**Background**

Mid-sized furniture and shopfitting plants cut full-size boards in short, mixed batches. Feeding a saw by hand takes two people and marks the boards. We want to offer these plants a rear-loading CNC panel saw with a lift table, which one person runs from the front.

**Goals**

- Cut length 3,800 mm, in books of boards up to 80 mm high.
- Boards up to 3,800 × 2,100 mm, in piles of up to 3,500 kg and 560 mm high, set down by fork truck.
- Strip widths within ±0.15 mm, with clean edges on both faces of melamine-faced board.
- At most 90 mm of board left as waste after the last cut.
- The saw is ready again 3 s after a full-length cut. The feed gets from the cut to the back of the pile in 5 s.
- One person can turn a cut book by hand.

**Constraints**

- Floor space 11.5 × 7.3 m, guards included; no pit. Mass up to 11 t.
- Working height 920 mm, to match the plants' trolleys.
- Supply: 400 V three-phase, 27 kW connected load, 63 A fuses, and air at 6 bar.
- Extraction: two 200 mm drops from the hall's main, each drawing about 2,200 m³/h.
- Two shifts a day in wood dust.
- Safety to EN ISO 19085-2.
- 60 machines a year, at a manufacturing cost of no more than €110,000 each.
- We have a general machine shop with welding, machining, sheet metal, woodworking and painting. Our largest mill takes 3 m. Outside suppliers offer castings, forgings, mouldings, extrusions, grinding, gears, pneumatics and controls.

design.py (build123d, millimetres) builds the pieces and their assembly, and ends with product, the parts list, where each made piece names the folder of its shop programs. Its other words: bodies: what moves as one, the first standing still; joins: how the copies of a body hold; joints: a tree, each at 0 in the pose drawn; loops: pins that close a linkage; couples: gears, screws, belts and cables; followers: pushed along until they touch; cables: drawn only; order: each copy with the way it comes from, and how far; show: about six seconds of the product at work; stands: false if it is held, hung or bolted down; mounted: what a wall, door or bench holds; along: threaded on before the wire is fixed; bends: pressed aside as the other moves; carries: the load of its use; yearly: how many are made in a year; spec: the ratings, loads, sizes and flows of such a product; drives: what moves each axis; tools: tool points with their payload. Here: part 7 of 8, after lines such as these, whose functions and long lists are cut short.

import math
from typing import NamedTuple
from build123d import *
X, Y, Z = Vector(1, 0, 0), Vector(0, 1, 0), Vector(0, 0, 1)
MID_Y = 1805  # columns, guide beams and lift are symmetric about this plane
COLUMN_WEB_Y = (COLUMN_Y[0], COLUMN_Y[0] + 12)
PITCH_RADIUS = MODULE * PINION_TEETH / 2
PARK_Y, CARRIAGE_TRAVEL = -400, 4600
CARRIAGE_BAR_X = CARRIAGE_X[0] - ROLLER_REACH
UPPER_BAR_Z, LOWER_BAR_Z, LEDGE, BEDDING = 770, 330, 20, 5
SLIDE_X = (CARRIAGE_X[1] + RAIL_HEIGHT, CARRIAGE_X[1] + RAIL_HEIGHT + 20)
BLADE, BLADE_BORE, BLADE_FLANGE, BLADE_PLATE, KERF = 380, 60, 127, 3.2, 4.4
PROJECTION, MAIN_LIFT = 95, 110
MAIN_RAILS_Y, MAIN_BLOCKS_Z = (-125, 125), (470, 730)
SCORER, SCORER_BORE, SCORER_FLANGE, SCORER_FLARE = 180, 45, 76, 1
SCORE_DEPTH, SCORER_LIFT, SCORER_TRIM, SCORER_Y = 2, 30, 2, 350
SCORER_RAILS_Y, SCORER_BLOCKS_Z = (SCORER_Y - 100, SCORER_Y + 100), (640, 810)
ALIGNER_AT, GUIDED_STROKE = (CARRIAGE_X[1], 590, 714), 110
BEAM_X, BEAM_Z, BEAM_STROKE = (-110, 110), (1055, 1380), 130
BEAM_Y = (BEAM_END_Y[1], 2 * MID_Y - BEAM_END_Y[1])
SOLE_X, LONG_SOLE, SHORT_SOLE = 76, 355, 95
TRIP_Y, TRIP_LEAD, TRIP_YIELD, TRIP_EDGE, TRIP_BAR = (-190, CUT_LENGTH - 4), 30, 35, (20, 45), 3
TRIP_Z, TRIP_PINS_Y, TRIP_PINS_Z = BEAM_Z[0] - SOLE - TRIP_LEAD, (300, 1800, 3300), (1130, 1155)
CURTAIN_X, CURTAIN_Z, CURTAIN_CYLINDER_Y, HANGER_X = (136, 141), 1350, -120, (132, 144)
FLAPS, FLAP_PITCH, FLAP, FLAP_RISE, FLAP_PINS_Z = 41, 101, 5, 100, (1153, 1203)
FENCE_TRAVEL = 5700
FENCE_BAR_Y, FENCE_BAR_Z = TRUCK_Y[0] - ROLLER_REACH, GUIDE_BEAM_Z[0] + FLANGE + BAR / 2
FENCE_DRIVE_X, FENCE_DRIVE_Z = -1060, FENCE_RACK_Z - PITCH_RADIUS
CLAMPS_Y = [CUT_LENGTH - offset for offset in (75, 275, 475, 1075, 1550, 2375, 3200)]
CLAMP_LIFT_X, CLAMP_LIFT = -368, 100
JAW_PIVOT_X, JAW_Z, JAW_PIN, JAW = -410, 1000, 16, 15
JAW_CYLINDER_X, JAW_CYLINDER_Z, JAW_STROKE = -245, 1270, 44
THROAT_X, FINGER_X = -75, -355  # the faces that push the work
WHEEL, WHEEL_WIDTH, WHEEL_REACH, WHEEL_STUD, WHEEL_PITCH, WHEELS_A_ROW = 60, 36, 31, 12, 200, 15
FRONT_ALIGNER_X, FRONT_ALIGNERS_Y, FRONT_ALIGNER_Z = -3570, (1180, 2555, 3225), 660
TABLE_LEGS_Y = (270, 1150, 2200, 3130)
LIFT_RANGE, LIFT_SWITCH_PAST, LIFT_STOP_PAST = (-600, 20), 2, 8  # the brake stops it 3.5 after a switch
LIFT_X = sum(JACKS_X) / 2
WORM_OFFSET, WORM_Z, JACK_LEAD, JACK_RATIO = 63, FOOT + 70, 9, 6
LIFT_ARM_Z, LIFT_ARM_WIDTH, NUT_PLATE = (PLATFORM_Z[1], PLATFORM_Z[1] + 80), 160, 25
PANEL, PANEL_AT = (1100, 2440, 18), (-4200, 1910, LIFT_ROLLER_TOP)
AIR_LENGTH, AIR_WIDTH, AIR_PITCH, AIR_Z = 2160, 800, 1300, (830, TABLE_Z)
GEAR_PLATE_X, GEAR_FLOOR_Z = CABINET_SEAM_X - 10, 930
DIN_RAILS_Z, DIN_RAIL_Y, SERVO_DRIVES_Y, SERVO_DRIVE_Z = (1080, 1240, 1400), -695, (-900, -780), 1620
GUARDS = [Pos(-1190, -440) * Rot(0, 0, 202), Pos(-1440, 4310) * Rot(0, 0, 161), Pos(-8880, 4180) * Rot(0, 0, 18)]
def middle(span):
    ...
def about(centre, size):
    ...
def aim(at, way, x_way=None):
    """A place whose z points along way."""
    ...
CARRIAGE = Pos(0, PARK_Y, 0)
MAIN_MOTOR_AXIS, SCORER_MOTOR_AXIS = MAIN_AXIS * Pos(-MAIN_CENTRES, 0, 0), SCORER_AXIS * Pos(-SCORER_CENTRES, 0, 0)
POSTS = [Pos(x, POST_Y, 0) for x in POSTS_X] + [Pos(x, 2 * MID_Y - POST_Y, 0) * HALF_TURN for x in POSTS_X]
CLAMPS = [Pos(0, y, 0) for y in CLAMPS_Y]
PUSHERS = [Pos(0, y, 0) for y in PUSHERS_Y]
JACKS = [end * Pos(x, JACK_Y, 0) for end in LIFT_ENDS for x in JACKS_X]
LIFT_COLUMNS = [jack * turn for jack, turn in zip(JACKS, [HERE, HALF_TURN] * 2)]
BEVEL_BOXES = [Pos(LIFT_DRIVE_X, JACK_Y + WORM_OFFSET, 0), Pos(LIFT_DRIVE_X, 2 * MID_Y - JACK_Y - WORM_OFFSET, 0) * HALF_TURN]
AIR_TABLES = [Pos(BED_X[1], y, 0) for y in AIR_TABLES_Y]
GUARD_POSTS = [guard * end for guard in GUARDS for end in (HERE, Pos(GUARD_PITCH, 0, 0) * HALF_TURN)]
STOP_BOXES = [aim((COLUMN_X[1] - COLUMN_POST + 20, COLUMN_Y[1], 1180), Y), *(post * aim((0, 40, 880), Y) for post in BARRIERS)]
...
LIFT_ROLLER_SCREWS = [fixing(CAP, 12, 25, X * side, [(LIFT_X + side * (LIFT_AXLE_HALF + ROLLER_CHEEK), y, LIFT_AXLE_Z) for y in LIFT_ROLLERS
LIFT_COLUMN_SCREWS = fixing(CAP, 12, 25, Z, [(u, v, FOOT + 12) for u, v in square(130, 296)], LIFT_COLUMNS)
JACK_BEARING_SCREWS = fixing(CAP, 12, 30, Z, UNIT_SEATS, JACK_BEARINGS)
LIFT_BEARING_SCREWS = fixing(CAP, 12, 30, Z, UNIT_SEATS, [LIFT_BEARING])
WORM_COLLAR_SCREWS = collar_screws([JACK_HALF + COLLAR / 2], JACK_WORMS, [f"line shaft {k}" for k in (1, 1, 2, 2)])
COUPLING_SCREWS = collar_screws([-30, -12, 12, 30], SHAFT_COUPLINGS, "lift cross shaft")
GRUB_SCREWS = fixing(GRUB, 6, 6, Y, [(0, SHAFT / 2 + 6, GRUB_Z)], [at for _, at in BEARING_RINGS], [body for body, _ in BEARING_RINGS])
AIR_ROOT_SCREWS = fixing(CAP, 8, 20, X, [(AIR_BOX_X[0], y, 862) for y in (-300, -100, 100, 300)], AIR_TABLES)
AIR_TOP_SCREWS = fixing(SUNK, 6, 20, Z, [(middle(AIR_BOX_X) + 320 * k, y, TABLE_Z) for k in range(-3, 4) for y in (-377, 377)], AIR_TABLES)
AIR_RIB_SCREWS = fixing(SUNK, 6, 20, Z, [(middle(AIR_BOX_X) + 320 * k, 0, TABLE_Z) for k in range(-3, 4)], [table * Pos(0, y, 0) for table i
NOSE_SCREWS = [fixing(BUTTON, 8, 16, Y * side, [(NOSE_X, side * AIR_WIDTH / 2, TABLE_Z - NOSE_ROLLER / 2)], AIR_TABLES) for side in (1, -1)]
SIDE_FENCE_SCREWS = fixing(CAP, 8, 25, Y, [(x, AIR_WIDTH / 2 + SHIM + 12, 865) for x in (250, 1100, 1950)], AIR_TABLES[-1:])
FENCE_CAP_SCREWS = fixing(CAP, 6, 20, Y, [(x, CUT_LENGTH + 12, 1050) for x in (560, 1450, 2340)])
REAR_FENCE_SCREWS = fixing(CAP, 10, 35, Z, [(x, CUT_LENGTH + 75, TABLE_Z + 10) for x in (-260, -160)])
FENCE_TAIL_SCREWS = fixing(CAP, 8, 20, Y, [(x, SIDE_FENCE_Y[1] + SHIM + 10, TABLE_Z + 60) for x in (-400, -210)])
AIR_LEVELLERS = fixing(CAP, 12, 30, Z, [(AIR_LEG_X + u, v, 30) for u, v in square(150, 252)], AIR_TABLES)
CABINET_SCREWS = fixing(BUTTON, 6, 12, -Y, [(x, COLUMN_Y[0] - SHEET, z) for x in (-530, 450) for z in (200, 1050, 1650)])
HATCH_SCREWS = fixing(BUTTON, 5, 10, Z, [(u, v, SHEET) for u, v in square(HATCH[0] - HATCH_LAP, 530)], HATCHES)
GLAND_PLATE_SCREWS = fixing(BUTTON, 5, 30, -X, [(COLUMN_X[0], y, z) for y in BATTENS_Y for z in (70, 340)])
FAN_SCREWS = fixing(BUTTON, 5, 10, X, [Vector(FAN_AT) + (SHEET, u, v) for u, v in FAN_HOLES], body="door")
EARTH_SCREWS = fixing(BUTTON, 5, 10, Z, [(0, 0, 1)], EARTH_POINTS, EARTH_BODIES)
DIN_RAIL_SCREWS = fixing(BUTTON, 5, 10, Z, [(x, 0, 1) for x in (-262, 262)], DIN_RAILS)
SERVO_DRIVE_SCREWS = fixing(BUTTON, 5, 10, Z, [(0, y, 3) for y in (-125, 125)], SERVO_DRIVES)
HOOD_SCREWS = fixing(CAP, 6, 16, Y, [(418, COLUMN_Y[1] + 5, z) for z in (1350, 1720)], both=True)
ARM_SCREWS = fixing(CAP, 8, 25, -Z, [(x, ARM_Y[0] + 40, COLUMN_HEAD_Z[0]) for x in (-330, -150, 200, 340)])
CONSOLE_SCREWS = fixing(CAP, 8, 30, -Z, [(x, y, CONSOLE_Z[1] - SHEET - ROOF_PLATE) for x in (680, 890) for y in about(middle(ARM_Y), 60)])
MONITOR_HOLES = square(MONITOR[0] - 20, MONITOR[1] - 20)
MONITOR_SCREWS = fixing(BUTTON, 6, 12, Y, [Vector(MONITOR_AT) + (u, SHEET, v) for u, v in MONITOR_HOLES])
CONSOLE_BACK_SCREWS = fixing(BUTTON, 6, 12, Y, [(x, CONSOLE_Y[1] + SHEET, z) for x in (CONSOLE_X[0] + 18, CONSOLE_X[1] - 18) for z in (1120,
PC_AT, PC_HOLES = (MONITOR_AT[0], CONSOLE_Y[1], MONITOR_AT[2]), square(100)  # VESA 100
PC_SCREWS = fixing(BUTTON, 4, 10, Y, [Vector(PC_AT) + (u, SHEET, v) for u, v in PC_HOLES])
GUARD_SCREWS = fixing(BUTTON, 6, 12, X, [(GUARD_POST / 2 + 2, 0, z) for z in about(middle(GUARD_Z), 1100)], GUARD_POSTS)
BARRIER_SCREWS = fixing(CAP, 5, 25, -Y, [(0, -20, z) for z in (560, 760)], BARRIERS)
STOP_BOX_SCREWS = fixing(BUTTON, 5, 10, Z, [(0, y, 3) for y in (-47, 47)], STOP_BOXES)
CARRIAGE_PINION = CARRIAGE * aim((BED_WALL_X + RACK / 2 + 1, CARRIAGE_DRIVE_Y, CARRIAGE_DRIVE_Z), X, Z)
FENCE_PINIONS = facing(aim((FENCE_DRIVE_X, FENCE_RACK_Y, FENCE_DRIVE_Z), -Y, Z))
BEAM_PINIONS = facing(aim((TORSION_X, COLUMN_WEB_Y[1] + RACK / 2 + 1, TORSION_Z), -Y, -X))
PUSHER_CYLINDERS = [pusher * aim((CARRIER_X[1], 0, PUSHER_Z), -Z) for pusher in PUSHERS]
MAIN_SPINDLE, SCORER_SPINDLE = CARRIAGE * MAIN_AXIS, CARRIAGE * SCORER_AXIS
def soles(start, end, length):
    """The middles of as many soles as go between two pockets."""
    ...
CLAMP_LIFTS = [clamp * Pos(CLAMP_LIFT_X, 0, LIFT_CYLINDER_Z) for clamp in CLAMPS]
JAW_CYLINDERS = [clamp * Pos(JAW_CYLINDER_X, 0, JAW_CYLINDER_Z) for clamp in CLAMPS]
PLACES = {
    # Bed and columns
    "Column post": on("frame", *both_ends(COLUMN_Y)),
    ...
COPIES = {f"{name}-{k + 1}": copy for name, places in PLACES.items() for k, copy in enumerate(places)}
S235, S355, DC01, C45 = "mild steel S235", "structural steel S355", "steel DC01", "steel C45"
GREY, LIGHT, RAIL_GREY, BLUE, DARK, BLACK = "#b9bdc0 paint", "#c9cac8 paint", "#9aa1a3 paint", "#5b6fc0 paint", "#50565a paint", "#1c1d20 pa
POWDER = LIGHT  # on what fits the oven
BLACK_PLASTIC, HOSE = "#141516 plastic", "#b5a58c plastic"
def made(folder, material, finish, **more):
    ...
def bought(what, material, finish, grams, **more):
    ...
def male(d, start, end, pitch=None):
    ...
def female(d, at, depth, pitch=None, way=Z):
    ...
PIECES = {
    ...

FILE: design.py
    "Isolator": bought("three-pole isolator with 63 A fuses on a rail clip, with a shaft to the door", "PA6", "light grey plastic", 450),
    "Isolator handle": bought("door-interlocking rotary handle for a 22.5 hole, lockable", "PA6", "red plastic", 70, threads=[male(22, 0, -16, 1)]),
    "Circuit breaker": bought("three-pole motor circuit breaker on a rail clip, set to its load, to 32 A", "PA6", "light grey plastic", 330),
    "Injection brake": bought("DC injection braking module 400 V 36 A on a rail clip", "PA6", "dark grey plastic", 600),
    "Contactor": bought("three-pole contactor 32 A on a rail clip, coil 24 V", "PA6", "dark grey plastic", 420),
    "Safety relay": bought("configurable safety relay on a rail clip: 14 two-channel inputs, 8k2 edge evaluator, standstill timer, 6 safe outputs with a settable delay, 24 V", "PA6", "yellow plastic", 450),
    "Power supply": bought("power supply 400 V to 24 V 20 A on a rail clip", "aluminium", "anodised aluminium", 1400),
    "PLC": bought("PLC with bus master and 64 inputs and outputs on a rail clip, 24 V", "PC-ABS", "dark grey plastic", 900),
    "Terminal strip": bought("row of feed-through and earth terminals to 16 mm2, each on a rail clip", "PA6", "light grey plastic", 700),
    "Servo drive": bought("servo drive 2 kW, 400 V, 15 A peak, with safe torque off and brake output", "aluminium", "dark grey plastic", 2700),
    "Air service unit": bought("filter regulator G1/4 with dump valve and pressure switch, 24 V", "aluminium", "dark grey plastic", 900),
    "Junction box": bought("junction box with terminals and bus inputs, 24 V, IP65", "aluminium", GREY, 1900),
    "Cable gland": bought("cable gland M40 x 1.5 with its lock nut, cable 22 to 32", "PA6", BLACK_PLASTIC, 60, threads=[male(40, 0, -14, 1.5)]),
    "Gland nut": bought("cable gland M40 x 1.5 with its lock nut, cable 22 to 32", "PA6", BLACK_PLASTIC, 10, threads=[female(40, (0, 0, 0), 7, 1.5)]),
    "Hood": made("hood", S235, LIGHT),
    "Hood end": made("hood_end", S235, LIGHT),
    "Hood window": made("hood_window", "PC", "tinted clear"),
    "Rating plate": made("rating_plate", "aluminium 5052-H32", "grey anodised aluminium"),
    "Console arm": made("console_arm", S235, POWDER),
    "Console arm end": made("console_arm_end", S235, POWDER),
    "Console arm pad": made("console_arm_pad", S235, POWDER),
    "Grommet": bought("push-in rubber sleeve grommet for a 22 hole, 20 long", "rubber EPDM", "black rubber", 3),
    "Console shell": made("console_shell", DC01, POWDER),
    "Console side": made("console_side", DC01, POWDER),
    "Console divider": made("console_divider", DC01, POWDER),
    "Console roof plate": made("console_roof_plate", S235, POWDER),
    "Shelf gusset": made("shelf_gusset", DC01, POWDER),
    "Console strip": made("console_strip", S235, POWDER),
    "Console back": made("console_back", DC01, POWDER),
    "Keyboard shelf": made("keyboard_shelf", DC01, POWDER),
    "Monitor": bought("19 inch panel monitor, 24 V 30 W", "ABS", BLACK_PLASTIC, 4200, threads=[female(6, (u, v, 0), 11) for u, v in MONITOR_HOLES]),
    "Monitor screen": bought("19 inch panel monitor, 24 V 30 W", "glass", "#8fbcf5 plastic", 800),
    "Box PC": bought("fanless industrial PC, 24 V 60 W", "aluminium", "anodised aluminium", 2600, threads=[female(PC_SCREWS.d, (u, v, 0), 12) for u, v in PC_HOLES]),
    "Emergency stop": bought("latching mushroom emergency stop 42 for a 22.5 hole, 24 V, 2 NC", "PA6", "red plastic", 70, threads=[male(22, 0, -16, 1)]),
    "Start button": bought("lit push button 22 mm, 24 V, 1 NO", "PA6", "green plastic", 45, threads=[male(22, 0, -16, 1)]),
    "Selector switch": bought("selector switch 22 mm, 24 V, 1 NO + 1 NC", "PA6", BLACK_PLASTIC, 50, threads=[male(22, 0, -16, 1)]),
    "Button nut": bought("panel nut M22 x 1", "PA6", BLACK_PLASTIC, 3, threads=[female(22, (0, 0, 0), 6, 1)]),
    "Keyboard": bought("wireless keyboard", "ABS", "#cfcdbf plastic", 700),
    "Mouse": bought("wireless mouse", "ABS", "white plastic", 90),
    "Telescope sleeve": bought("telescopic duct sleeve for 180 pipe with a band clamp", "galvanised steel", "zinc steel", 800),
    "Beam hose": bought("polyurethane extraction hose 186 with two band clamps", "TPU", HOSE, 650),
    "Channel hose": bought("polyurethane extraction hose 140, 2.5 m, with two band clamps", "TPU", HOSE, 2400),
    "Cover hose": bought("polyurethane extraction hose 140, 1.7 m, with two band clamps", "TPU", HOSE, 1700),
    "Duct reducer": bought("duct reducer 200 to 186 with a band clamp", "galvanised steel", "zinc steel", 2200),
    "Duct breeches": bought("duct breeches 200 to twice 140 with a band clamp", "galvanised steel", "zinc steel", 3000),
    "Spiral duct": bought("spiral duct 200, hung from the hall's main", "galvanised steel", "zinc steel", 3600),
    "Guard post": made("guard_post", S235, DARK),
    "Guard post cap": made("guard_post_cap", S235, GREY),
    "Guard foot": made("guard_foot", S235, DARK),
    "Guard stile": made("guard_stile", S235, GREY),
    "Guard rail": made("guard_rail", S235, GREY),
    "Guard mesh": bought("welded wire mesh 40 x 40 x 4, cut to 1764 x 1484", "mild steel", GREY, 13000),
    "Barrier post": made("barrier_post", S235, GREY),
    "Light barrier": bought("two-beam safety light barrier, 500 apart, 24 V", "aluminium", "yellow paint", 900),
    "Stop box": bought("enclosed emergency stop 42 with a reset key, 24 V, 2 NC + 1 NO", "PC", "yellow plastic", 200),
    "Stop box button": bought("enclosed emergency stop 42 with a reset key, 24 V, 2 NC + 1 NO", "PA6", "red plastic", 30),
    "Panel": bought("chipboard panel 2440 x 1100 x 18", "MDF", "maple", 33000, prop=True),
    "Book of strips": bought("book of chipboard strips 1450 x 520 x 72", "MDF", "oak", 38000, prop=True),
    "Cut strips": bought("book of chipboard strips 1400 x 210 x 90", "MDF", "maple", 18500, prop=True),
    **SCREW_PIECES,
}


# Lots: a piece's name stands for all its copies, and a screwed joint for its screws.

def copies(lot):
    if isinstance(lot, str):
        return [f"{lot}-{k + 1}" for k in range(len(PLACES[lot]))] if lot in PLACES else [lot]
    return lot.names if isinstance(lot, Fixing) else [copy for part in lot for copy in copies(part)]


def of(body, name):
    """The copies of a piece on one body, or on the bodies whose names begin so."""
    return [copy for copy in copies(name) if COPIES[copy][0].startswith(body)]


def share(k, count, lot):
    """The copies in the k-th of so many like units."""
    size = len(copies(lot)) // count
    return copies(lot)[k * size:(k + 1) * size]


def join(how, base, *lots):
    """Each lot is joined to the base, copy by copy; the more numerous side is shared out evenly."""
    pairs, ours = [], copies(base)
    for theirs in map(copies, lots):
        count = max(len(ours), len(theirs))
        pairs += [[theirs[k * len(theirs) // count], ours[k * len(ours) // count], how] for k in range(count)]
    return pairs


def weld(base, *lots):
    return join("weld", base, *lots)


BED_BEAMS = ("Front bed beam", "Rear bed beam", "Lower bed beam", "Bed sill")
CHANNEL_LIPS = ["Front channel lip", "Rear channel lip"]
FRONT_SOLES = len(soles(*BEAM_Y, LONG_SOLE))
GUIDE_WEBS = [[f"Front guide web-{k}", f"Rear guide web-{k}"] for k in (1, 2)]
JOINS = [
    # Bed and columns
    *weld("Column foot", "Column post", "Column rear post", "Bed sill", "Bed trough"),
    *weld("Column rear post", "Column pad"),  # plug welds
    *weld("Column plug", ["Column post", "Column rear post"]),
    *weld("Column web", "Column post", "Column rear post", "Jack screw lug", *BED_BEAMS),
    *weld("Bed end frame", *BED_BEAMS),
    *weld("Guide ledge", BED_BEAMS[1:3]),
    *weld("Front bed beam", "Front table plate", "Blower spigot"),
    *weld("Rear bed beam", "Rear table plate"),
    *weld("Lower bed beam", "Switch lug"),
    *join("glue", "Guide ledge", "Bar bedding"),
    *weld("Dust channel", "Dust channel middle", ["Dust channel inlet", "Dust channel end"]),
    *weld("Dust channel end", "Dust spigot"),
    *join("glue", ["Dust channel", "Dust channel middle"], *CHANNEL_LIPS),
    *weld("End cover", "End cover frame", "End cover panel"),
    *weld("End cover panel", "End cover spigot"),
    # Shafts
    *join("press", "Locking assembly", ["Pinion", "Cross shaft hub"], ["Carriage pinion shaft", "Fence pinion shaft"] + 2 * ["Torsion shaft"] + ["Fence pinion shaft"]),  # slid on, then spread by its own screws
    *weld("Fence cross shaft", "Cross shaft hub"),
    *join("press", ["Carriage pinion shaft", "Fence pinion shaft-1"], "Servo gearmotor output"),  # slid in, then gripped by the shrink disc, as are the next two
    *join("press", "Lift cross shaft", "Lift gearmotor output"),
    *join("press", "Lift line shaft", ["Bevel output", "Reversing output"]),
    *join("clamp", "Lift line shaft", "Jack worm"),
    *join("clamp", "Shaft coupling", "Lift cross shaft", ["Bevel input", "Reversing input"]),
    # Saw carriage
    *weld("Carriage plate", "Main cylinder shelf", "Scorer cylinder shelf", "Buffer striker", "Aligner fork"),
    *weld("Side aligner", "Aligner lug"),
    *weld("Chip hood side", "Chip hood floor", "Chip hood wall"),
    *weld("Chip chute", "Chute prow"),
    *join("press", ["Main arbor", "Scorer arbor"], "Spindle bearing inner ring", "Drive pin"),
    # Pressure beam
    *weld("Beam top plate", "Beam rear wall", "Beam front wall", "Beam rib", "Beam end plate", "Beam pad", "Beam spigot"),
    *weld("Beam rear wall", copies("Beam rib")[:-1]),
    *weld("Beam front wall", copies("Beam rib")[-1:]),
    *weld("Beam end plate", "Beam rear wall", "Beam front wall"),
    *weld("Column web", "Curtain hanger"),
    *join("glue", "Trip bar", "Trip strip"),
    *join("press", "Curtain rail", "Flap pin"),
    *join("glue", "Beam front wall", copies("Long sole")[:FRONT_SOLES]),
    *join("glue", "Beam rear wall", copies("Long sole")[FRONT_SOLES:], "Short sole"),
    # Guide beams and posts
    *weld("Front guide web", "Rear guide web", "Front lower flange", "Guide beam end plate"),
    *weld("Rear guide web", "Rear lower flange"),
    *weld(GUIDE_WEBS[0], "Fence limit cam"),
    *weld("Front lower flange", "Rear lower flange", "Guide beam end plate"),
    *weld(GUIDE_WEBS, ["Near upper flange", "Far upper flange"]),
    *weld("Foot plate", ["Guide post", "Table leg"]),
    *weld("Guide post", "Post head"),
    *weld("Plinth", "Plinth end"),
    *join("glue", GUIDE_WEBS[1], "Magnetic tape"),
    # Program fence, clamps and pushers
    *weld("Fence beam", "Clamp carrier", "Drive truck", "Far truck", "Chain post"),
    *weld(["Drive truck", "Far truck"], "Fence buffer lug"),
    *weld("Clamp carrier", "Drive truck", "Far truck"),
    *weld("Chain post", "Chain arm"),
    *weld("Clamp guide box", "Clamp back plate", "Clamp guide plate"),
    *weld("Clamp cheek", "Clamp bridge", "Jaw cylinder seat"),
    *weld("Jaw lever", "Jaw shoe"),
    *weld("Pusher housing", "Pusher mast", "Finger guide"),
    *weld("Pusher finger", "Finger lug"),
    *join("press", "Clamp guide plate", "Clamp bush"),
    *join("press", "Jaw lever", "Jaw hub"),
    *join("glue", "Jaw shoe", "Jaw pad"),
    # Rear table and lift table
    *weld("Cross member-1", copies("Table leg")[:len(TABLE_LEGS_Y)]),
    *weld("Cross member-2", copies("Table leg")[len(TABLE_LEGS_Y):]),
    *weld("Roller field", "Roller field web"),
    *weld("Stop wall", "Rail end bar"),
    *weld("Lift drive plate", "Lift bearing lug"),
    *weld("Lift column", "Lift column foot", "Lift column cap"),
    *weld("Lift arm", "Nut plate", [f"Platform beam-{k}" for k in (2, 1, 1, 2)]),
    *weld("Lift end rail", "Lift arm-1", "Lift arm-2"),
    *weld("Platform beam", "Roller cheek"),
    *weld("Platform beam-1", "Platform tie", "Fork tray"),
    *weld("Platform beam-2", "Platform tie", "Fork tray"),
    # Air tables
    *weld(["Air table side", "Air table fence side"], "Air table floor", "Air table root", "Air table nose", "Air table ledge"),
    *weld("Air table floor", "Air table root", "Air table nose", "Air table rib", "Air table saddle"),
    *weld("Air table nose", "Nose tooth", "Air table end ledge"),
    *weld("Air table leg", "Air table saddle", "Air table foot"),
    *join("press", "Air table top", "Air nozzle"),  # 0.1 tight, and barbed; the barbs are not drawn
    # Cabinet, hood and console
    *weld("Cabinet roof", "Cabinet front", "Cabinet rear", "Gear plate"),
    *weld("Cabinet rear", "Gear plate", "Hinge pin"),
    *join("glue", "Gear plate", "Cable seal"),
    *weld("Cabinet door", "Door batten", "Hinge socket"),
    *join("glue", "Cabinet door", "Door seal"),
    *weld("Gland plate", "Gland plate batten"),
    *weld(["Cabinet front", "End cover"], "Switch boss"),
    *join("press", "Clinch nut", 4 * ["Cabinet front"] + 4 * ["End cover"] + len(GLAND_PLATE_SCREWS.seats) * ["Cabinet rear"]),
    *join("press", "Grommet", 4 * ["Fence beam"] + 3 * ["Chain post"] + ["Far truck", "Gland plate", "Console arm pad"] + len(WEB_LEADS) * ["Column web-1"] + len(JUNCTION_LEADS) * ["Column web-2"]),
    *join("press", "Head plug", "Column head"), *join("press", "Cabinet plug", ["Cabinet roof", "Cabinet rear"]),
    *join("clamp", "DIN rail-1", "PLC", "Terminal strip"),
    *join("clamp", "DIN rail-2", "Contactor", "Safety relay", "Power supply"),
    *join("clamp", "DIN rail-3", "Isolator", "Circuit breaker", "Injection brake"),
    *weld("Hood", "Hood end"),
    *join("glue", "Hood", "Hood window", "Rating plate"),
    *weld("Console arm", "Console arm end", "Console arm pad"),
    *weld("Console shell", "Console side", "Console divider", "Shelf gusset", "Keyboard shelf"),
    *weld("Console side", "Console strip"),
    *weld("Console roof plate", "Console shell", "Console side-1", "Console divider"),
    *join("glue", "Monitor", "Monitor screen"),
    *join("rests", "Keyboard shelf", "Keyboard", "Mouse"),
    # Extraction, guards and the work
    *join("clamp", "Beam hose", "Telescope sleeve", "Duct reducer"),
    *join("clamp", "Channel hose", "Dust spigot", "Duct breeches"),
    *join("clamp", "Cover hose", "End cover spigot", "Duct breeches"),
    *join("clamp", "Spiral duct", ["Duct reducer", "Duct breeches"]),
    *weld("Guard foot", ["Guard post", "Barrier post"]),
    *weld("Guard post", "Guard post cap"),
    *weld("Guard stile", copies("Guard rail")[::2], copies("Guard rail")[1::2], "Guard mesh"),
    *join("rests", "Air table top-3", "Book of strips", "Cut strips"),
    *join("rests", ["Air table top-2", "Front table top-2"], "Book of strips"),
]


# Axes

def xyz(vector):
    return [round(c, 4) for c in Vector(vector)]


def slide(name, base, at, axis, span, **more):
    return {"name": name, "type": "slide", "on": base, "moves": name, "at": xyz(at), "axis": xyz(axis), "range": list(span), **more}


def hinge(name, base, place, **more):
    """About the z of that place."""
    return {"name": name, "type": "hinge", "on": base, "moves": name, "at": xyz(place.position), "axis": xyz(place.z_axis.direction), **more}


def couple(follower, driver, ratio, *between, **more):
    return {"follows": follower, "drive": driver, "ratio": ratio, "between": list(between), **more}


def drive(joint, fixed, moving, rated, peak, speed, **more):
    """An air cylinder runs to its end or to the work, and like cylinders share a valve."""
    return {"joint": joint, "by": [fixed, moving], "rated": rated, "peak": peak, "speed": speed, **more}

CLAMP_NUMBERS, PUSHER_NUMBERS, ALIGNER_NUMBERS = (range(1, len(units) + 1) for units in (CLAMPS, PUSHERS, FRONT_ALIGNERS))
GUIDED_UNITS = [list(unit) for unit in zip(copies("Guided cylinder"), copies("Guided cylinder yoke"))]
CLEAR_OF_BEAM = -500  # the clamps lift only behind the pressure beam
JOINTS = [
    slide("carriage", "frame", (CARRIAGE_BAR_X, PARK_Y, UPPER_BAR_Z), Y, (0, CARRIAGE_TRAVEL)),
    hinge("carriage shaft", "carriage", CARRIAGE_PINION),
    slide("main slide", "carriage", (SLIDE_X[0], PARK_Y, middle(MAIN_BLOCKS_Z)), Z, (0, MAIN_LIFT)),
    hinge("main arbor", "main slide", MAIN_SPINDLE),
    hinge("main rotor", "main slide", CARRIAGE * MAIN_MOTOR_AXIS),
    slide("scorer slide", "carriage", (SLIDE_X[0], PARK_Y + SCORER_Y, middle(SCORER_BLOCKS_Z)), Z, (0, SCORER_LIFT)),
    slide("scorer quill", "scorer slide", SCORER_SPINDLE.position, X, (-SCORER_TRIM, SCORER_TRIM)),
    hinge("scorer arbor", "scorer quill", SCORER_SPINDLE),
    hinge("scorer rotor", "scorer slide", CARRIAGE * SCORER_MOTOR_AXIS),
    slide("side aligner", "carriage", (CARRIAGE * Pos(ALIGNER_AT)).position, Z, (0, GUIDED_STROKE)),
    slide("pressure beam", "frame", BEAM_RAIL.position, Z, (-BEAM_STROKE, 0)),
    hinge("torsion shaft", "pressure beam", BEAM_PINIONS[1]),
    slide("trip bar", "pressure beam", (BEAM_X[1], TRIP_PINS_Y[1], TRIP_PINS_Z[1]), Z, (0, TRIP_YIELD)),
    slide("curtain", "frame", CURTAIN_CYLINDERS[0].position, Z, (-GUIDED_STROKE, 0)),
    *(slide(f"flap {k}", "curtain", (CURTAIN_X[1], y, FLAP_PINS_Z[1]), Z, (0, FLAP_RISE), holds_by="load") for k, y in enumerate(FLAPS_Y, 1)),
    slide("fence", "frame", (FENCE_DRIVE_X, FENCE_BAR_Y, FENCE_BAR_Z), X, (-FENCE_TRAVEL, 0)),
    hinge("fence shaft", "fence", FENCE_PINIONS[1]),
    *(slide(f"clamp {k}", "fence", at.position, Z, (0, CLAMP_LIFT), after={"fence": CLEAR_OF_BEAM}) for k, at in enumerate(CLAMP_LIFTS, 1)),
    *(slide(f"piston {k}", f"clamp {k}", at.position, Z, about(0, JAW_STROKE)) for k, at in enumerate(JAW_CYLINDERS, 1)),
    *(hinge(f"jaw {k}", f"clamp {k}", aim((JAW_PIVOT_X, y, JAW_Z), Y)) for k, y in enumerate(CLAMPS_Y, 1)),
    *(slide(f"pusher {k}", "fence", at.position, Z, (-GUIDED_STROKE, 0)) for k, at in enumerate(PUSHER_CYLINDERS, 1)),
    *(slide(f"front aligner {k}", "frame", at.position, Z, (0, GUIDED_STROKE)) for k, at in enumerate(FRONT_ALIGNERS, 1)),
    slide("lift table", "frame", (LIFT_X, MID_Y, LIFT_ARM_Z[1]), Z, (LIFT_RANGE[0] - LIFT_STOP_PAST, LIFT_RANGE[1] + LIFT_STOP_PAST)),
    *(hinge(f"lift screw {k}", "frame", jack) for k, jack in enumerate(JACKS, 1)),
    *(hinge(f"line shaft {k}", "frame", box * aim((0, 0, WORM_Z), X)) for k, box in enumerate(BEVEL_BOXES, 1)),
    hinge("lift cross shaft", "frame", LIFT_BEARING),
    *(hinge(f"lock {k}", "door", at, range=[0, 90], holds_by=[f"Door lock-{k}", f"Door lock cam-{k}"]) for k, at in enumerate(DOOR_LOCKS, 1)),
    hinge("door", "frame", DOOR_HINGES[0], range=[0, 90], after={"lock 1": 90, "lock 2": 90}, holds_by="hand"),
    # The panel only lies on the rollers, and is moved by the pushers and the clamps
    slide("panel", "lift table", PANEL_AT, -X, (-3650, 3800), after={"lift table": LIFT_RANGE[1], "fence": -FENCE_TRAVEL, **{f"clamp {k}": CLAMP_LIFT for k in CLAMP_NUMBERS}}, loose=True),
]
PINION_TURN = math.degrees(1 / PITCH_RADIUS)  # degrees a millimetre
COUPLES = [
    couple("carriage shaft", "carriage", PINION_TURN, "Pinion-1", "Carriage rack-1"),
    couple("fence shaft", "fence", -PINION_TURN, "Pinion-2", "Fence rack-1"),  # and the far pair likewise
    couple("torsion shaft", "pressure beam", -PINION_TURN, "Pinion-4", "Beam rack-1"),  # and the far pair likewise
    {"follows": "main rotor", "drive": "main arbor", "between": ["Main motor pulley-1", "Arbor pulley-1"], "belt": "Main belt-1"},
    {"follows": "scorer rotor", "drive": "scorer arbor", "between": ["Scorer motor pulley-1", "Arbor pulley-2"], "belt": "Scorer belt-1"},
    couple("lift screw 1", "lift table", -360 / JACK_LEAD, "Jack screw-1", "Jack nut-1", unit=True),
    couple("line shaft 1", "lift screw 1", JACK_RATIO, "Jack worm-1", "Jack screw-1", unit=True),
    couple("lift cross shaft", "line shaft 1", 1, "Bevel input-1", "Bevel output-1", unit=True),
    couple("line shaft 2", "lift cross shaft", 1, "Reversing output-1", "Reversing input-1", unit=True),  # its input points the other way, and the box reverses
    *(couple(f"lift screw {k}", f"line shaft {(k + 1) // 2}", 1 / JACK_RATIO, f"Jack screw-{k}", f"Jack worm-{k}", unit=True) for k in (2, 3, 4)),
]
DRIVES = [
    drive("carriage", "Servo gearmotor-1", "Servo gearmotor output-1", 900, 2600, 2120, brake=True),
    drive("main slide", "Main lift cylinder-1", "Main lift rod-1", 3016, 3016, 200),
    drive("main arbor", "Main motor-1", "Main motor rotor-1", 28, 70, 27000),
    drive("scorer slide", "Scorer lift cylinder-1", "Scorer lift rod-1", 754, 754, 150),
    drive("scorer quill", "Trim stepper-1", "Trim stepper rod-1", 220, 220, 2),
    drive("scorer arbor", "Scorer motor-1", "Scorer motor rotor-1", 5, 12, 24900),
    drive("pressure beam", "Beam cylinder-1", "Beam cylinder rod-1", 5440, 6030, 130),  # the pull and push of both cylinders, of which one is named
    drive("fence", "Servo gearmotor-2", "Servo gearmotor output-2", 1200, 3500, 1500, brake=True),
    *(drive(f"clamp {k}", f"Clamp lift cylinder-{k}", f"Clamp lift rod-{k}", 1060, 1060, 200) for k in CLAMP_NUMBERS),
    *(drive(f"piston {k}", f"Jaw cylinder-{k}", f"Jaw piston-{k}", 1870, 1870, 100) for k in CLAMP_NUMBERS),
    *(drive(COPIES[yoke][0], cylinder, yoke, 754, 754, 200) for cylinder, yoke in GUIDED_UNITS[:-2]),
    drive("curtain", *GUIDED_UNITS[-2], 1266, 1508, 200),  # the pull and push of both cylinders, of which one is named
    drive("lift table", "Lift gearmotor-1", "Lift gearmotor output-1", 50000, 90000, 16.5, brake=True),
]


# Order of assembly

def put(way, travel, *lots):
    """One step for each lot."""
    return [{"put": copies(lot), "from": xyz(way), "travel": travel} for lot in lots]


def led(lot, *moves):
    return [{"put": copies(lot), "path": [xyz(move) for move in moves]}]


def own_way(way, travel, *lots, then=()):
    """Each copy comes from that way in its own place; then: the moves further out, in the machine."""
    steps = []
    for lot in lots:
        ways = {}
        for copy in copies(lot):
            place = COPIES[copy][1]
            ways.setdefault(tuple(xyz((place * Pos(way)).position - place.position)), []).append(copy)
        for world, names in ways.items():
            steps += led(names, Vector(world) * travel, *then) if then else put(world, travel, names)
    return steps


def screwed(*fixings, then=()):
    return [step for f in fixings for step in own_way(Z, f.length + 12, f, then=then)]


def outward(travel, *lots):
    """The first half of each lot comes from -y and the second from +y; with a negative travel, from the middle."""
    side = math.copysign(1, travel)
    return [step for lot in lots for k, way in enumerate((-Y, Y)) for step in put(way * side, abs(travel), share(k, 2, lot))]


def group(name, first, *steps):
    return [{"group": name, "steps": [{"put": copies(first)}, *(step for some in steps for step in some)]}]


def bed_steps():
    return [
        {"put": copies("Column foot")},
        *put(Z, 100, "Bed sill", "Bed trough"), *outward(50, "Bed end frame"),
        *put(Z, 700, "Lower bed beam", "Switch lug", "Rear bed beam", "Front bed beam"), *put(-Y, 5900, "Guide ledge"),
        *put(Z, 950, "Column web"), *put(X, 120, "Column post", "Blower spigot"), *put(-X, 120, "Column rear post"),
        *put(Z, 950, "Column pad", "Column plug", "Front table plate", "Rear table plate"), *outward(-60, "Jack screw lug", "Curtain hanger"),
        *screwed(COLUMN_LEVELLERS), {"put": copies("Bar bedding"), "in_place": "poured"},
        *put(-Y, 5900, "Carriage guide bar", "Carriage rack"), *screwed(UPPER_BAR_SCREWS, LOWER_BAR_SCREWS, CARRIAGE_RACK_SCREWS),
        *group("dust channel", "Dust channel middle", outward(20, "Dust channel", ["Dust channel inlet", "Dust channel end"]), put(Y, 20, "Dust spigot")),
        *put(Y, 6000, "@dust channel"), *put(Z, 250, CHANNEL_SCREWS),
    ]


def spindle_steps(k, which, housing, cap, cap_screws):
    """Each bearing is pressed on by its inner ring, and slides into its seat."""
    rear, front = ([f"Spindle bearing {race} ring-{2 * k + n}" for race in ("outer", "inner")] for n in (1, 2))
    spacer, key, pins = (share(k, 2, name) for name in ("Bearing spacer", "Arbor key", "Drive pin"))
    return [
        *group(f"{which} shaft", f"{which.title()} arbor", put(X, 30, pins), put(-X, 200, cap, front, spacer)),
        *group(f"{which} spindle", housing, put(X, 200, f"@{which} shaft", cap_screws), put(-X, 60, rear), put(Z, 80, key)),
    ]


def carriage_steps():
    return [
        *spindle_steps(0, "main", "Main spindle housing", "Bearing cap", MAIN_CAP_SCREWS), *spindle_steps(1, "scorer", "Scorer quill", "Trim arm", SCORER_CAP_SCREWS),
        *group("main motor", "Main motor plate", put(X, 80, ["Main motor", "Main motor rotor"]), screwed(MAIN_MOTOR_SCREWS)),
        *group("scorer motor", "Scorer motor plate", put(X, 80, ["Scorer motor", "Scorer motor rotor"]), screwed(SCORER_MOTOR_SCREWS)),
        *group("chip hood", "Chip hood side-1", put(X, 20, "Chip hood floor", "Chip hood wall", "Chip hood side-2")),
        *group("main unit", "Main slide", put(X, 80, "Main lift lug", "Tension lug-1", "@main spindle"), screwed(MAIN_LUG_SCREWS, TENSION_LUG_SCREWS[0], MAIN_HOUSING_SCREWS),
               put(X, 80, "@main motor"), put(X, 20, of("main slide", "Motor plate washer")), screwed(MAIN_PLATE_SCREWS), put(Z, 50, "Tension nut-1", TENSION_SCREWS[0]), put(X, 30, "Chip hood post"), screwed(CHIP_POST_SCREWS),
               put(-X, 70, "Arbor pulley-1", "Pulley washer-1", MAIN_PULLEY_SCREW, "Main motor pulley", "Pulley washer-3", MAIN_ROTOR_SCREW, "Main belt")),
        *group("scorer unit", "Scorer slide", put(X, 80, "Scorer lift lug", "Tension lug-2", "Quill holder", ["Trim stepper", "Trim stepper rod"]),
               screwed(SCORER_LUG_SCREWS, TENSION_LUG_SCREWS[1], HOLDER_SCREWS, TRIM_SCREWS),
               put(X, 200, "@scorer spindle", "@scorer motor"), put(X, 20, of("scorer slide", "Motor plate washer")), screwed(TRIM_ARM_SCREW, SCORER_PLATE_SCREWS), put(Z, 50, "Tension nut-2", TENSION_SCREWS[1]),
               put(-X, 70, "Arbor pulley-2", "Pulley washer-2", SCORER_PULLEY_SCREW, "Scorer motor pulley", "Pulley washer-4", SCORER_ROTOR_SCREW, "Scorer belt")),
        *group("chute", "Chip chute", outward(20, "Chute prow")), *group("aligner", "Side aligner", put(-X, 20, "Aligner lug")),
        *group("saw carriage", "Carriage plate", outward(30, "Buffer striker"), put(X, 40, "Main cylinder shelf", "Scorer cylinder shelf", "Aligner fork", of("carriage", "Profile rail")), screwed(SLIDE_RAIL_SCREWS),
               put(Z, 480, copies("Rail block")[:8:2], copies("Rail block")[1:8:2]),
               put(-Z, 420, ["Main lift cylinder", "Main lift rod"], ["Scorer lift cylinder", "Scorer lift rod"]), screwed(MAIN_CYLINDER_SCREWS, SCORER_CYLINDER_SCREWS),
               put(Z, 40, "Scorer rod nut-1"), led("@main unit", Z * 42, X * 150), led("@scorer unit", Z * 32, X * 150), screwed(MAIN_BLOCK_SCREWS, SCORER_BLOCK_SCREWS),
               put(Z, 20, "Main rod nut"), led("Scorer rod nut-2", Z * 11, X * 500),
               put(X, 100, ["Servo gearmotor-1", "Servo gearmotor output-1"], GUIDED_UNITS[0], "Valve terminal-1"),
               screwed(CARRIAGE_DRIVE_SCREWS, ALIGNER_CYLINDER_SCREWS, CARRIAGE_VALVE_SCREWS), put(X, 240, "@aligner"), screwed(ALIGNER_SCREWS),
               put(X, 180, "@chip hood"), screwed(CHIP_HOOD_SCREWS, then=[Z * 400]),
               led("Main blade", X * 15, Z * 400), put(X, 70, "Scoring blade", ["Main blade flange", "Scorer flange"]), screwed(MAIN_BLADE_SCREW, SCORER_BLADE_SCREW),
               put(-Z, 150, "@chute"), put(X, 500, "Blade cover"), screwed(BLADE_COVER_SCREWS, CHUTE_SCREWS), own_way(Z, 14, "Chute nut", then=[Z * -200]),
               own_way(Z, 50, of("carriage", "Concave roller"), "Eccentric roller", "Eccentric nut")),
        *put(-Y, 1300, "@saw carriage"),
        *group("carriage pinion", "Pinion-1", put(X, 40, "Locking assembly-1")),
        *led("@carriage pinion", Z * -60, X * -400), *led("Carriage pinion shaft", X * 256, Z * -60, Y * -300),
        *led("Tow arm", X * -20, Y * 100, X * -300), *screwed(TOW_ARM_SCREWS, then=[Y * 100, X * -300]),
        *led("Front channel lip", X * 45, Y * -5600), *led("Rear channel lip", X * -45, Y * -5600),
        *(step for k, inward in ((1, Y), (2, -Y)) for step in group(f"buffer bar {k}", f"Buffer bar-{k}", put(inward, 30, f"Carriage buffer-{k}"))),
        *outward(130, ["@buffer bar 1", "@buffer bar 2"]), *screwed(NEAR_BUFFER_SCREWS, FAR_BUFFER_SCREWS), *put(-X, 240, copies("Limit switch")[:2], copies("Sensor nut")[:2]),
        *led("Front table top-1", Z * 20, Y * 400), *led("Front table top-2", Z * 20, Y * -400), *led("Rear table top", Z * 20, Y * 60), *led("Far rear table top", Z * 20, Y * -60),
        *screwed(FRONT_TOP_SCREWS, REAR_TOP_SCREWS),
        *put(Z, 30, "Rear side fence"), *put(X, 250, "Front skirt"), *put(-X, 200, "Rear skirt"), *screwed(REAR_FENCE_SCREWS, FRONT_SKIRT_SCREWS, REAR_SKIRT_SCREWS),
        *group("end cover", "End cover", put(-Y, 20, "End cover frame"), put(Y, 20, "End cover panel", "End cover spigot"),
               put(-Z, 80, "Switch boss-2", copies("Clinch nut")[4:8], "Hatch switch-2", "Sensor nut-4")),
        *put(Y, 1200, "@end cover"), *screwed(END_COVER_SCREWS),
    ]


def bearing_units(body, shaft):
    return [list(pair) for pair in zip(of(body, "Bearing unit"), of(shaft, "Bearing unit ring"))]


def beam_steps():
    near, far = bearing_units("pressure beam", "torsion shaft")
    return [
        *group("trip bar", "Trip bar", put(-Z, 20, "Trip strip")),
        *group("beam", "Beam top plate", put(-Z, 30, "Beam rib"), put(-X, 70, "Beam rear wall"), put(X, 70, "Beam front wall"), outward(30, "Beam end plate"), put(Z, 30, "Beam pad", "Beam spigot"),
               put(-Z, 20, "Long sole", "Short sole"), put(X, 30, "@trip bar", "Trip bar pin"),
               led(near, Y * 10, X * 25, Z * -320), led(far, Y * -10, X * 25, Z * -320), own_way(Z, 60, BEAM_BEARING_SCREWS), put(Y, 4400, "Torsion shaft"),
               own_way(Z, 20, of("torsion", GRUB_SCREWS)), outward(40, of("torsion", "Locking assembly"), of("torsion", "Pinion"))),
        *outward(-40, of("frame", "Profile rail")), *screwed(BEAM_RAIL_SCREWS), *put(Z, 700, copies("Rail block")[8::2], copies("Rail block")[9::2]),
        *put(Z, 800, "@beam"), *put(X, 100, "Block shim"), *own_way(Z, 55, BEAM_BLOCK_SCREWS, then=[X * 150]), *led("Beam rack", X * -10, Z * 720), *screwed(BEAM_RACK_SCREWS, JACK_SCREWS),
        *put(X, 80, *GUIDED_UNITS[-2:]), *screwed(CURTAIN_CYLINDER_SCREWS), *led("Curtain rail", Z * -5, X * 70, Z * 700), *screwed(CURTAIN_RAIL_SCREWS),
        *put(X, 80, "Curtain flap", "Flap pin", "Column guard"), *screwed(COLUMN_GUARD_SCREWS), *put(Z, 50, "Head cleat"), *screwed(CLEAT_SCREWS),
        *put(Z, 450, "Floating coupling", *(copies([f"Beam cylinder-{k}", f"Beam cylinder rod-{k}"]) for k in (1, 2)), "Column head", "Far column head"),
        *screwed(HEAD_SCREWS, HEAD_CLEAT_SCREWS, BEAM_CYLINDER_SCREWS), *put(Z, 20, "Head plug"),
        *put(Y, 160, "Valve terminal-3", "Beam valve", "Air service unit"), *screwed(BEAM_VALVE_SCREWS, then=[Y * 130, X * 400]), *own_way(Z, 30, of("frame", "Grommet")[2:]),
        *group("hood", "Hood", outward(20, "Hood end"), put(-X, 120, "Hood window"), put(X, 20, "Rating plate")), *put(X, 160, "@hood"), *screwed(HOOD_SCREWS, then=[X * -120]),
    ]


def wheel_steps(which, nuts_from=()):
    return own_way(Z, WHEEL_STUD + 0.5, copies("Rail wheel")[which], then=[Z * -130]) + own_way(Z, WHEEL_STUD, copies("Wheel nut")[which], then=nuts_from)


def rear_steps():
    jacks = [[f"{name}-{k}" for name in ("Screw jack", "Jack screw", "Jack worm", "Jack nut", "Jack nut seat")] for k in (1, 2, 3, 4)]
    bevels = [[f"{hand} {part}" for part in ("box", "output", "input")] for hand in ("Bevel", "Reversing")]
    guards = copies(["Long shaft guard", "Short shaft guard"])
    *jack_bearings, middle_bearing = bearing_units("frame", "lift")
    steps, feet, legs = [*put(Z, 50, "Plinth"), *own_way(X, 20, "Plinth end")], copies("Foot plate")[len(POSTS):], copies("Table leg")
    for k in range(1, len(POSTS) + 1):
        steps += group(f"post {k}", f"Foot plate-{k}", put(Z, 30, f"Guide post-{k}", f"Post head-{k}")) + put(Z, 30, f"@post {k}")
    for k, which in enumerate((slice(len(TABLE_LEGS_Y)), slice(len(TABLE_LEGS_Y), None)), 1):
        steps += group(f"trestle {k}", f"Cross member-{k}", put(-Z, 160, legs[which], feet[which])) + put(Z, 30, f"@trestle {k}")
    steps += screwed(POST_LEVELLERS, PLINTH_SCREWS)
    rails, count = copies(["Narrow roller rail", "Wide roller rail"]), 2 * WHEELS_A_ROW
    for k, rail in enumerate(rails, 1):
        steps += group(f"rail {k}", rail, wheel_steps(slice(count * (k - 1), count * k))) + put(Z, 150, f"@rail {k}")
    steps += [
        *group("field", "Roller field", put(-Z, 120, "Roller field web"), wheel_steps(slice(count * len(rails), -len(FIELD_WHEELS))), wheel_steps(slice(-len(FIELD_WHEELS), None), [Z * -130])), *put(Z, 150, "@field"), *screwed(ROLLER_RAIL_SCREWS),
        *group("stop wall", "Stop wall", put(Z, 20, "Rail end bar"), put(X, 120, "Valve terminal-4", *GUIDED_UNITS[3:-2], "Front aligner"),
               screwed(TABLE_VALVE_SCREWS, FRONT_CYLINDER_SCREWS, FRONT_ALIGNER_SCREWS)),
        *put(-X, 100, "@stop wall"), *screwed(STOP_WALL_SCREWS),
        *put(Z, 50, "Lift sill", "Lift drive plate", "Lift bearing lug", *jacks, ["Lift gearmotor", "Lift gearmotor output"]), *screwed(JACK_FOOT_SCREWS, LIFT_MOTOR_SCREWS),
        *put(-Y, 50, middle_bearing), *screwed(LIFT_BEARING_SCREWS),
        *group("platform", "Platform beam-1", put(X, 30, "Platform tie", "Platform beam-2"), put(Z, 120, "Lift arm", "Lift end rail", "Nut plate", "Roller cheek", "Fork tray", "Lift roller"), screwed(*LIFT_ROLLER_SCREWS)),
        *put(Z, 1200, "@platform"), *put(Z, 30, "Lift shoe", "Shoe washer"), *screwed(NUT_SCREWS, LIFT_SHOE_SCREWS),
    ]
    for k, column in enumerate(LIFT_COLUMNS, 1):
        steps += group(f"lift column {k}", f"Lift column foot-{k}", put(Z, 30, f"Lift column-{k}", f"Lift column cap-{k}")) + put(column.x_axis.direction, 220, f"@lift column {k}")
    return steps + [
        *screwed(LIFT_COLUMN_SCREWS), *put(Z, 60, *jack_bearings), *screwed(JACK_BEARING_SCREWS),
        *put(Y, 5000, "Lift cross shaft"), *own_way(-Z, 60, "Shaft coupling"), *put(Y, 300, bevels[0]), *put(-Y, 300, bevels[1]), *screwed(BEVEL_SCREWS), *put(-X, 3200, "Lift line shaft"),
        *own_way(Z, 50, COUPLING_SCREWS, of("lift", GRUB_SCREWS)),
        *(step for screw, column in zip(copies(WORM_COLLAR_SCREWS), LIFT_COLUMNS) for step in led(screw, Z * 120, column.x_axis.direction * -250)),
        *led(guards[:2], Z * 130, Y * 300), *led(guards[2:4], Z * 130, Y * -300), *led(guards[4:], Z * 130, X * -300), *screwed(SHAFT_GUARD_SCREWS), *put(Y, 130, copies("Limit switch")[3:], copies("Sensor nut")[4:6]),
    ]


def clamp_steps(k):
    """One clamp, built on the bench."""
    part = lambda *lots: [copy for lot in lots for copy in share(k, len(CLAMPS), lot)]
    plates, bushes = part("Clamp guide plate"), part("Clamp bush")
    return [
        *group(f"jaw {k + 1}", part("Jaw lever"), put(-Z, 20, part("Jaw shoe"), part("Jaw pad")), put(Y, 80, part("Jaw hub"), part("Jaw pivot"))),
        *group(f"clamp body {k + 1}", part("Clamp bridge"), outward(-20, part("Clamp cheek")), put(Z, 260, part("Jaw cylinder seat"), part("Jaw cylinder", "Jaw piston"), part("Clamp guide rod")),
               put(-Z, 200, part(CLAMP_ROD_SCREWS), part("Clevis"), f"@jaw {k + 1}"), put(Y, 80, part("Clevis pin")), put(-Z, 120, part("Clevis clip")), own_way(Z, 20, part(*PIVOT_SCREWS))),
        *group(f"clamp {k + 1}", part("Clamp guide box"), put(-X, 20, part("Clamp back plate")), put(Z, 20, plates[1]), put(-Z, 20, plates[0], bushes[:2]),
               put(Z, 440, bushes[2:], part("Clamp lift cylinder", "Clamp lift rod")), put(-Z, 450, f"@clamp body {k + 1}")),
    ]


def pusher_steps(k):
    part = lambda lot: share(k, len(PUSHERS), lot)
    return [
        *group(f"finger {k + 1}", part("Pusher finger"), put(-X, 20, part("Finger lug"))),
        *group(f"pusher housing {k + 1}", part("Pusher housing"), put(-X, 150, part("Finger guide")), put(Z, 120, part("Pusher mast")),
               put(-Z, 100, part("Photocell")), led(of("fence", "Sensor nut")[k + 1], Z * 90, X * -140), put(-Z, 400, f"@finger {k + 1}")),
    ]

def fence_steps():
    steps = []
    for k, side in enumerate(("Near", "Far")):
        lower, upper, bars = [f"Front lower flange-{k + 1}", f"Rear lower flange-{k + 1}"], copies(f"{side} upper flange"), share(k, 2, "Fence guide bar")
        steps += group(f"{side} guide beam", lower[0], put(Z, 300, lower[1], *GUIDE_WEBS[k], *upper), put(X, 20, f"Guide beam end plate-{k + 1}"),
                       put(-Y, 60, *bars) if k else put(Y, 60, "Fence limit cam", *bars), put(-Z, 30, share(k, 2, FENCE_BAR_SCREWS)))
        steps += put(Z, 700, f"@{side} guide beam")
    locks = of("fence", "Locking assembly")
    return steps + [
        *screwed(GUIDE_BEAM_SCREWS, POST_SCREWS), *put(-Y, 100, "Magnetic tape"),
        *(step for k in range(len(CLAMPS)) for step in clamp_steps(k)),
        *(step for k in range(len(PUSHERS)) for step in pusher_steps(k)),
        *group("torque tube", "Fence cross shaft", outward(40, "Cross shaft hub", locks[2:])),
        *group("program fence", "Fence beam", put(X, 30, "Clamp carrier"), outward(30, ["Drive truck", "Far truck"], "Fence buffer lug"), put(Z, 60, "Chain post", "Chain arm"),
               put(Y, 40, ["Servo gearmotor-2", "Servo gearmotor output-2"], "Tape head"), put(-Y, 50, *bearing_units("fence", "fence shaft")), screwed(FENCE_DRIVE_SCREWS, FENCE_BEARING_SCREWS, TAPE_HEAD_SCREWS),
               put(-X, 320, "@torque tube"), outward(350, "Fence pinion shaft"), own_way(Z, 45, of("fence", GRUB_SCREWS)), outward(40, locks[:2], of("fence", "Pinion")),
               own_way(Z, 45, of("fence", "Concave roller"), "Floating roller", "Counter roller", "Counter roller nut", of("fence", "Grommet")), own_way(Z, 130, "Fence buffer", "Fence buffer nut"),
               put(Y, 100, of("fence", "Limit switch"), of("fence", "Sensor nut")[0]),
               put(Z, 100, "Slotted duct", "Valve terminal-2"), screwed(DUCT_SCREWS, FENCE_VALVE_SCREWS),
               put(X, 40, *GUIDED_UNITS[1:3]), screwed(PUSHER_CYLINDER_SCREWS), put(X, 160, [f"@pusher housing {k}" for k in PUSHER_NUMBERS]), screwed(PUSHER_HOUSING_SCREWS, FINGER_SCREWS),
               put(X, 200, [f"@clamp {k}" for k in CLAMP_NUMBERS]), screwed(CLAMP_SCREWS)),
        *put(-X, 7000, "@program fence"),
        *group("near rack", "Fence rack-1", put(Z, 20, share(0, 2, "Rack shim"))), *group("far rack", "Fence rack-2", put(Z, 20, share(1, 2, "Rack shim"))),
        *led("@near rack", Y * -32, X * -6400), *led("@far rack", Y * 32, X * -6400), *screwed(FENCE_RACK_SCREWS),
        *own_way(Z, 100, "Fence end stop"), *screwed(END_STOP_SCREWS),
        *put(-X, 7000, *copies("Chain trough")), *screwed(TROUGH_SCREWS),
    ]


def air_table_steps(k):
    part = lambda *lots: [copy for lot in lots for copy in share(k, len(AIR_TABLES), lot)]
    return [
        *group(f"air table {k + 1}", part("Air table floor"), outward(20, part(["Air table side", "Air table fence side"])),
               put(Z, 100, *map(part, ("Air table root", "Air table nose", "Air table rib", "Air table ledge", "Air table end ledge", "Nose tooth"))),
               put(-Z, 30, *map(part, ("Air table saddle", "Air table leg", "Air table foot"))),
               put(Z, 100, part("Nose roller")), put(Y, AIR_WIDTH + 10, part("Nose axle")), own_way(Z, 20, part(NOSE_SCREWS[1]))),
        *put(X, 300, f"@air table {k + 1}"),
    ]


def front_steps():
    return [
        *put(X, 200, "Blower"), *(step for k in range(len(AIR_TABLES)) for step in air_table_steps(k)), *screwed(AIR_ROOT_SCREWS, then=[Z * 100]), *screwed(AIR_LEVELLERS),
        *put(Z, 30, "Air table top", "Air nozzle"), *screwed(AIR_TOP_SCREWS, AIR_RIB_SCREWS),
        *put(X, 2950, "Right-angle fence"), *put(Z, 80, "Fence shim"), *screwed(SIDE_FENCE_SCREWS, FENCE_TAIL_SCREWS, NOSE_SCREWS[0]), *put(Z, 60, "Fence cap"), *screwed(FENCE_CAP_SCREWS),
    ]


def control_steps():
    steps, rows = [], (["PLC", "Terminal strip"], ["Contactor", "Safety relay", "Power supply"], ["Isolator", "Circuit breaker", "Injection brake"])
    inlet_grommet, console_grommet = of("frame", "Grommet")[:2]
    for k, row in enumerate(rows, 1):
        steps += group(f"switchgear {k}", f"DIN rail-{k}", put(Y, 650, *sorted(copies(row), key=lambda copy: COPIES[copy][1].position.Y)))
    return steps + [
        *group("cabinet", "Cabinet rear", put(X, 800, "Gear plate", "Cabinet front"), put(Z, 30, "Cabinet roof"), put(-X, 20, "Hinge pin"), led("Cable seal", Z * 30),
               put(Y, 80, "Switch boss-1", copies("Clinch nut")[:4], "Hatch switch-1", "Sensor nut-3"), put(X, 10, copies("Clinch nut")[8:]),
               put(-X, 400, [f"@switchgear {k + 1}" for k in range(len(rows))], "Servo drive"), screwed(DIN_RAIL_SCREWS, SERVO_DRIVE_SCREWS)),
        *put(-Y, 700, "@cabinet"), *screwed(CABINET_SCREWS), *own_way(Z, 20, "Cabinet plug", "Blade hatch"), *screwed(HATCH_SCREWS),
        *(step for k, aside in ((0, 150), (2, -150)) for step in own_way(Z, 20, copies("Earth lug")[k], EARTH_SCREWS.names[k], then=[Y * aside, X * -500])),
        *group("door", "Cabinet door", put(X, 40, "Door batten"), put(-X, 60, "Hinge socket", "Filter fan", "Isolator handle"), screwed(FAN_SCREWS), put(Y, 20, "Earth lug-2", EARTH_SCREWS.names[1]),
               put(X, 40, "Door seal", *zip(copies("Door lock"), copies("Door lock cam")), of("door", "Button nut")[2]), put(-X, 20, of("door", "Button nut")[:2])),
        *group("gland plate", "Gland plate", put(X, 40, "Gland plate batten"), put(-X, 30, "Cable gland", inlet_grommet), put(X, 40, "Gland nut")),
        *put(-X, 80, "@gland plate"), *screwed(GLAND_PLATE_SCREWS),
        {**led("@door", Z * 35, Y * -100)[0], "turn": {"at": xyz(DOOR_HINGES[0].position), "axis": xyz(Z), "angle": 80}},  # swung shut with its locks open
        *group("console arm", "Console arm", put(X, 20, "Console arm end"), put(-Z, 20, "Console arm pad")), *put(Z, 30, "@console arm"), *screwed(ARM_SCREWS, then=[Y * -120]),
        *put(-Y, 200, "Junction box"), *screwed(JUNCTION_SCREWS, then=[Y * -140]),
        *group("console", "Console shell", put(Y, 240, "Console divider", "Console roof plate", "Shelf gusset"), put(-X, 20, "Console side-1"), put(X, 20, "Console side-2"), put(Y, 20, "Console strip"),
               put(-Y, 70, "Keyboard shelf", ["Monitor", "Monitor screen"], ["Emergency stop", "Start button", "Selector switch"]), put(Y, 240, of("frame", "Button nut")), screwed(MONITOR_SCREWS)),
        *put(X, 400, "@console"), *screwed(CONSOLE_SCREWS), *put(-Z, 30, console_grommet),
        *group("console back", "Console back", put(-Y, 20, "Box PC"), screwed(PC_SCREWS)), *put(Y, 100, "@console back"), *screwed(CONSOLE_BACK_SCREWS),
        *put(Z, 40, "Keyboard", "Mouse"),
    ]


def guard_steps(k):
    stiles, rails, mesh, screws = (share(k, len(GUARDS), lot) for lot in ("Guard stile", "Guard rail", "Guard mesh", GUARD_SCREWS))
    posts, feet, caps = (copies(name)[2 * k:2 * k + 2] for name in ("Guard post", "Guard foot", "Guard post cap"))
    return [
        *group(f"guard {k + 1}", mesh, put(-GUARDS[k].y_axis.direction, 100, stiles, rails, posts), put(-Z, 20, feet), put(Z, 20, caps), own_way(Z, 50, screws)),
        *put(Y if k else -Y, 1000, f"@guard {k + 1}"),
    ]


def site_steps():
    return [
        *put(Z, 400, "Telescope sleeve", "Beam hose", "Duct reducer"), *put(Y, 80, "Channel hose", "Cover hose"), *put(Z, 60, "Duct breeches", "Spiral duct"),
        *(step for k in range(len(GUARDS)) for step in guard_steps(k)), *put(Z, 30, copies("Guard foot")[len(GUARD_POSTS):], copies("Guard post")[-1], "Barrier post", copies("Guard post cap")[-1]),
        *own_way(-Y, 30, "Light barrier"), *screwed(BARRIER_SCREWS),
        *(step for k, at in enumerate(STOP_BOXES, 1) for step in put(at.z_axis.direction, 30, [f"Stop box-{k}", f"Stop box button-{k}"], share(k - 1, len(STOP_BOXES), STOP_BOX_SCREWS))),
        *put(X, 2400, "Book of strips", "Cut strips"), *put(Z, 100, "Panel"),
    ]


# One cycle: fetch a panel from the lift, clamp it, place it, hold it down and trim its edge.

def cycle():
    rear = PANEL_AT[0] - PANEL[0] / 2
    pushing, gripping, handed_over, at_the_cut = rear - FINGER_X, rear - THROAT_X, 1300, -rear - PANEL[0] - (KERF + SCORER_FLARE) / 2
    squared = FRONT_ALIGNER_X - rear - PANEL[0]
    together = lambda name, numbers: lambda value: {f"{name} {k}": value for k in numbers}
    clamps, jaws = together("clamp", CLAMP_NUMBERS), together("piston", CLAMP_NUMBERS)
    pushers, aligners = together("pusher", PUSHER_NUMBERS), together("front aligner", ALIGNER_NUMBERS)
    moves = [
        (0.3, {"fence": CLEAR_OF_BEAM, "lift table": LIFT_RANGE[0] / 2}),
        (0.4, {"fence": -2000, **clamps(CLAMP_LIFT)}),
        (0.7, {"fence": pushing, "lift table": LIFT_RANGE[1]}),
        (0.2, {**pushers(-GUIDED_STROKE), **aligners(GUIDED_STROKE)}),
        (0.2, {"fence": pushing + squared, "panel": -squared}),
        (0.2, aligners(0)),
        (0.6, {"fence": pushing + handed_over, "panel": -handed_over}),
        (0.3, {"fence": gripping + handed_over - 80, **pushers(0)}),
        (0.2, clamps(0)),
        (0.2, {"fence": gripping + handed_over}),
        (0.2, jaws(-14.5)),
        (1, {"fence": gripping + at_the_cut, "panel": -at_the_cut}),
        (0.3, {"curtain": -GUIDED_STROKE, "side aligner": GUIDED_STROKE}),
        (0.3, {"pressure beam": PANEL[2] - BEAM_STROKE}),
        (0.3, {"side aligner": 0, "main slide": MAIN_LIFT, "scorer slide": SCORER_LIFT, "main arbor": -720, "scorer arbor": 720}),
        (1.5, {"carriage": CARRIAGE_TRAVEL, "main arbor": -7200, "scorer arbor": 6480}),
        (0.2, {"main slide": 0, "scorer slide": 0}),
        (0.7, {"pressure beam": 0, "curtain": 0, "carriage": 0, **jaws(0)}),
    ]
    return [{"move": move, "seconds": seconds} for seconds, move in moves]


# Cables and hoses
# Energy chains are drawn as plain strands, and cable ties, push-in fittings and the reed switches' leads are left out

def cable(d, *route, finish="black rubber"):
    """route: corners, each on the body last named; a number before a corner rounds it over that length in place of four diameters."""
    body, corners, sweeps = "frame", [], {}
    for item in route:
        if isinstance(item, str):
            body = item
        elif isinstance(item, int):
            sweeps[len(corners)] = item
        else:
            corners.append((body, Vector(item)))
    runs = [b - a for (_, a), (_, b) in zip(corners, corners[1:])]
    through = [(*corners[0], runs[0])]
    for k, ((body, at), before, after) in enumerate(zip(corners[1:], runs, runs[1:])):
        r = min(sweeps.get(k + 1, 4 * d), before.length * (0.49 if k else 0.9), after.length * (0.49 if k < len(runs) - 2 else 0.9))
        through += [(body, at - before.normalized() * r, before), (body, at + after.normalized() * r, after)]
    through.append((*corners[-1], runs[-1]))
    return {"d": d, "finish": finish, "through": [[body, xyz(at), xyz(way.normalized())] for body, at, way in through]}


def air_line(d, *route):
    return cable(d, *route, finish="blue plastic")


def earth_wire(*route):
    return cable(6, *route, finish="green plastic")


TERMINAL_X, DROP_X, LANE_X, LANE_PITCH, PORTS_Y = GEAR_PLATE_X - 22, -515, -446, 19, COLUMN_WEB_Y[1] + 45
FLOOR_LANE_X = -265
DOOR_LOOP_X, DOOR_LOOP_TOP, DOOR_LOOP_BEND = -420, 1340, 60
TEE_LEAD = 60  # a branch hose leaves its main this far before it rises from the duct
TERMINALS_Y = {"main": -855, "delta": -840, "scorer": -825, "lift": -730, "blower": -705, "sender": -685, "receiver": -670}


def from_terminals(load, route, *lane):
    """From the terminal strip to the cable way in the switchgear's floor, and on by that route."""
    y = TERMINALS_Y[load]
    return [(GEAR_PLATE_X - 55, y, DIN_RAILS_Z[0]), (DROP_X, y, DIN_RAILS_Z[0]), *route(y, *lane)]


def from_plc(y):
    return [(GEAR_PLATE_X - 80, y, DIN_RAILS_Z[0]), (DROP_X, y, DIN_RAILS_Z[0])]


def from_servo_drive(y):
    return [(GEAR_PLATE_X - 190, y, SERVO_DRIVE_Z - 80), (DROP_X, y, SERVO_DRIVE_Z - 80)]


def from_column(lead, y):
    """Through a grommet of the near column, and over the parked carriage to the back of the cabinet."""
    x, z = WEB_LEADS[lead]
    return [(x, PORTS_Y, z), (x, y, z), (-170, y, z), (-170, y, 912), (DROP_X, y, 912)]


def from_air_service(lead, y):
    return [(AIR_SERVICE.position.X - 58, PORTS_Y, (2 * AIR_SERVICE.position.Z + WEB_LEADS[lead][1]) / 3), *from_column(lead, y)]


def from_safety_relay(channel, route, *more, row=0):
    """From one of its terminals to the cable way, and on by that route."""
    at = COPIES["Safety relay-1"][1].position + (0, 9 * channel + 3 * row, 20 * row)
    return [at - X * 115, (DROP_X, at.Y, at.Z), *route(at.Y, *more)]


def to_column(y, lead):
    return from_column(lead, y)[::-1]


def plug(sensor, length):
    """Into the plug at a sensor's tail."""
    return [(sensor * Pos(0, 0, -length - more)).position for more in (50, 0)]


def door_earth_wire(y):
    """It rises in a loop and hangs beside the hinges, where the door's swing twists it and draws little slack."""
    start, lug = Vector(GEAR_PLATE_X - 55, y, DIN_RAILS_Z[0]), (EARTH_POINTS[1] * Pos(22, 0, 4)).position
    return earth_wire(start, DOOR_LOOP_BEND, (DOOR_LOOP_X, y, start.Z), DOOR_LOOP_BEND, (DOOR_LOOP_X, y, DOOR_LOOP_TOP), DOOR_LOOP_BEND, (lug.X, y, DOOR_LOOP_TOP),
                      "door", lug + (0, 35, 80), lug + Z * 30, lug)
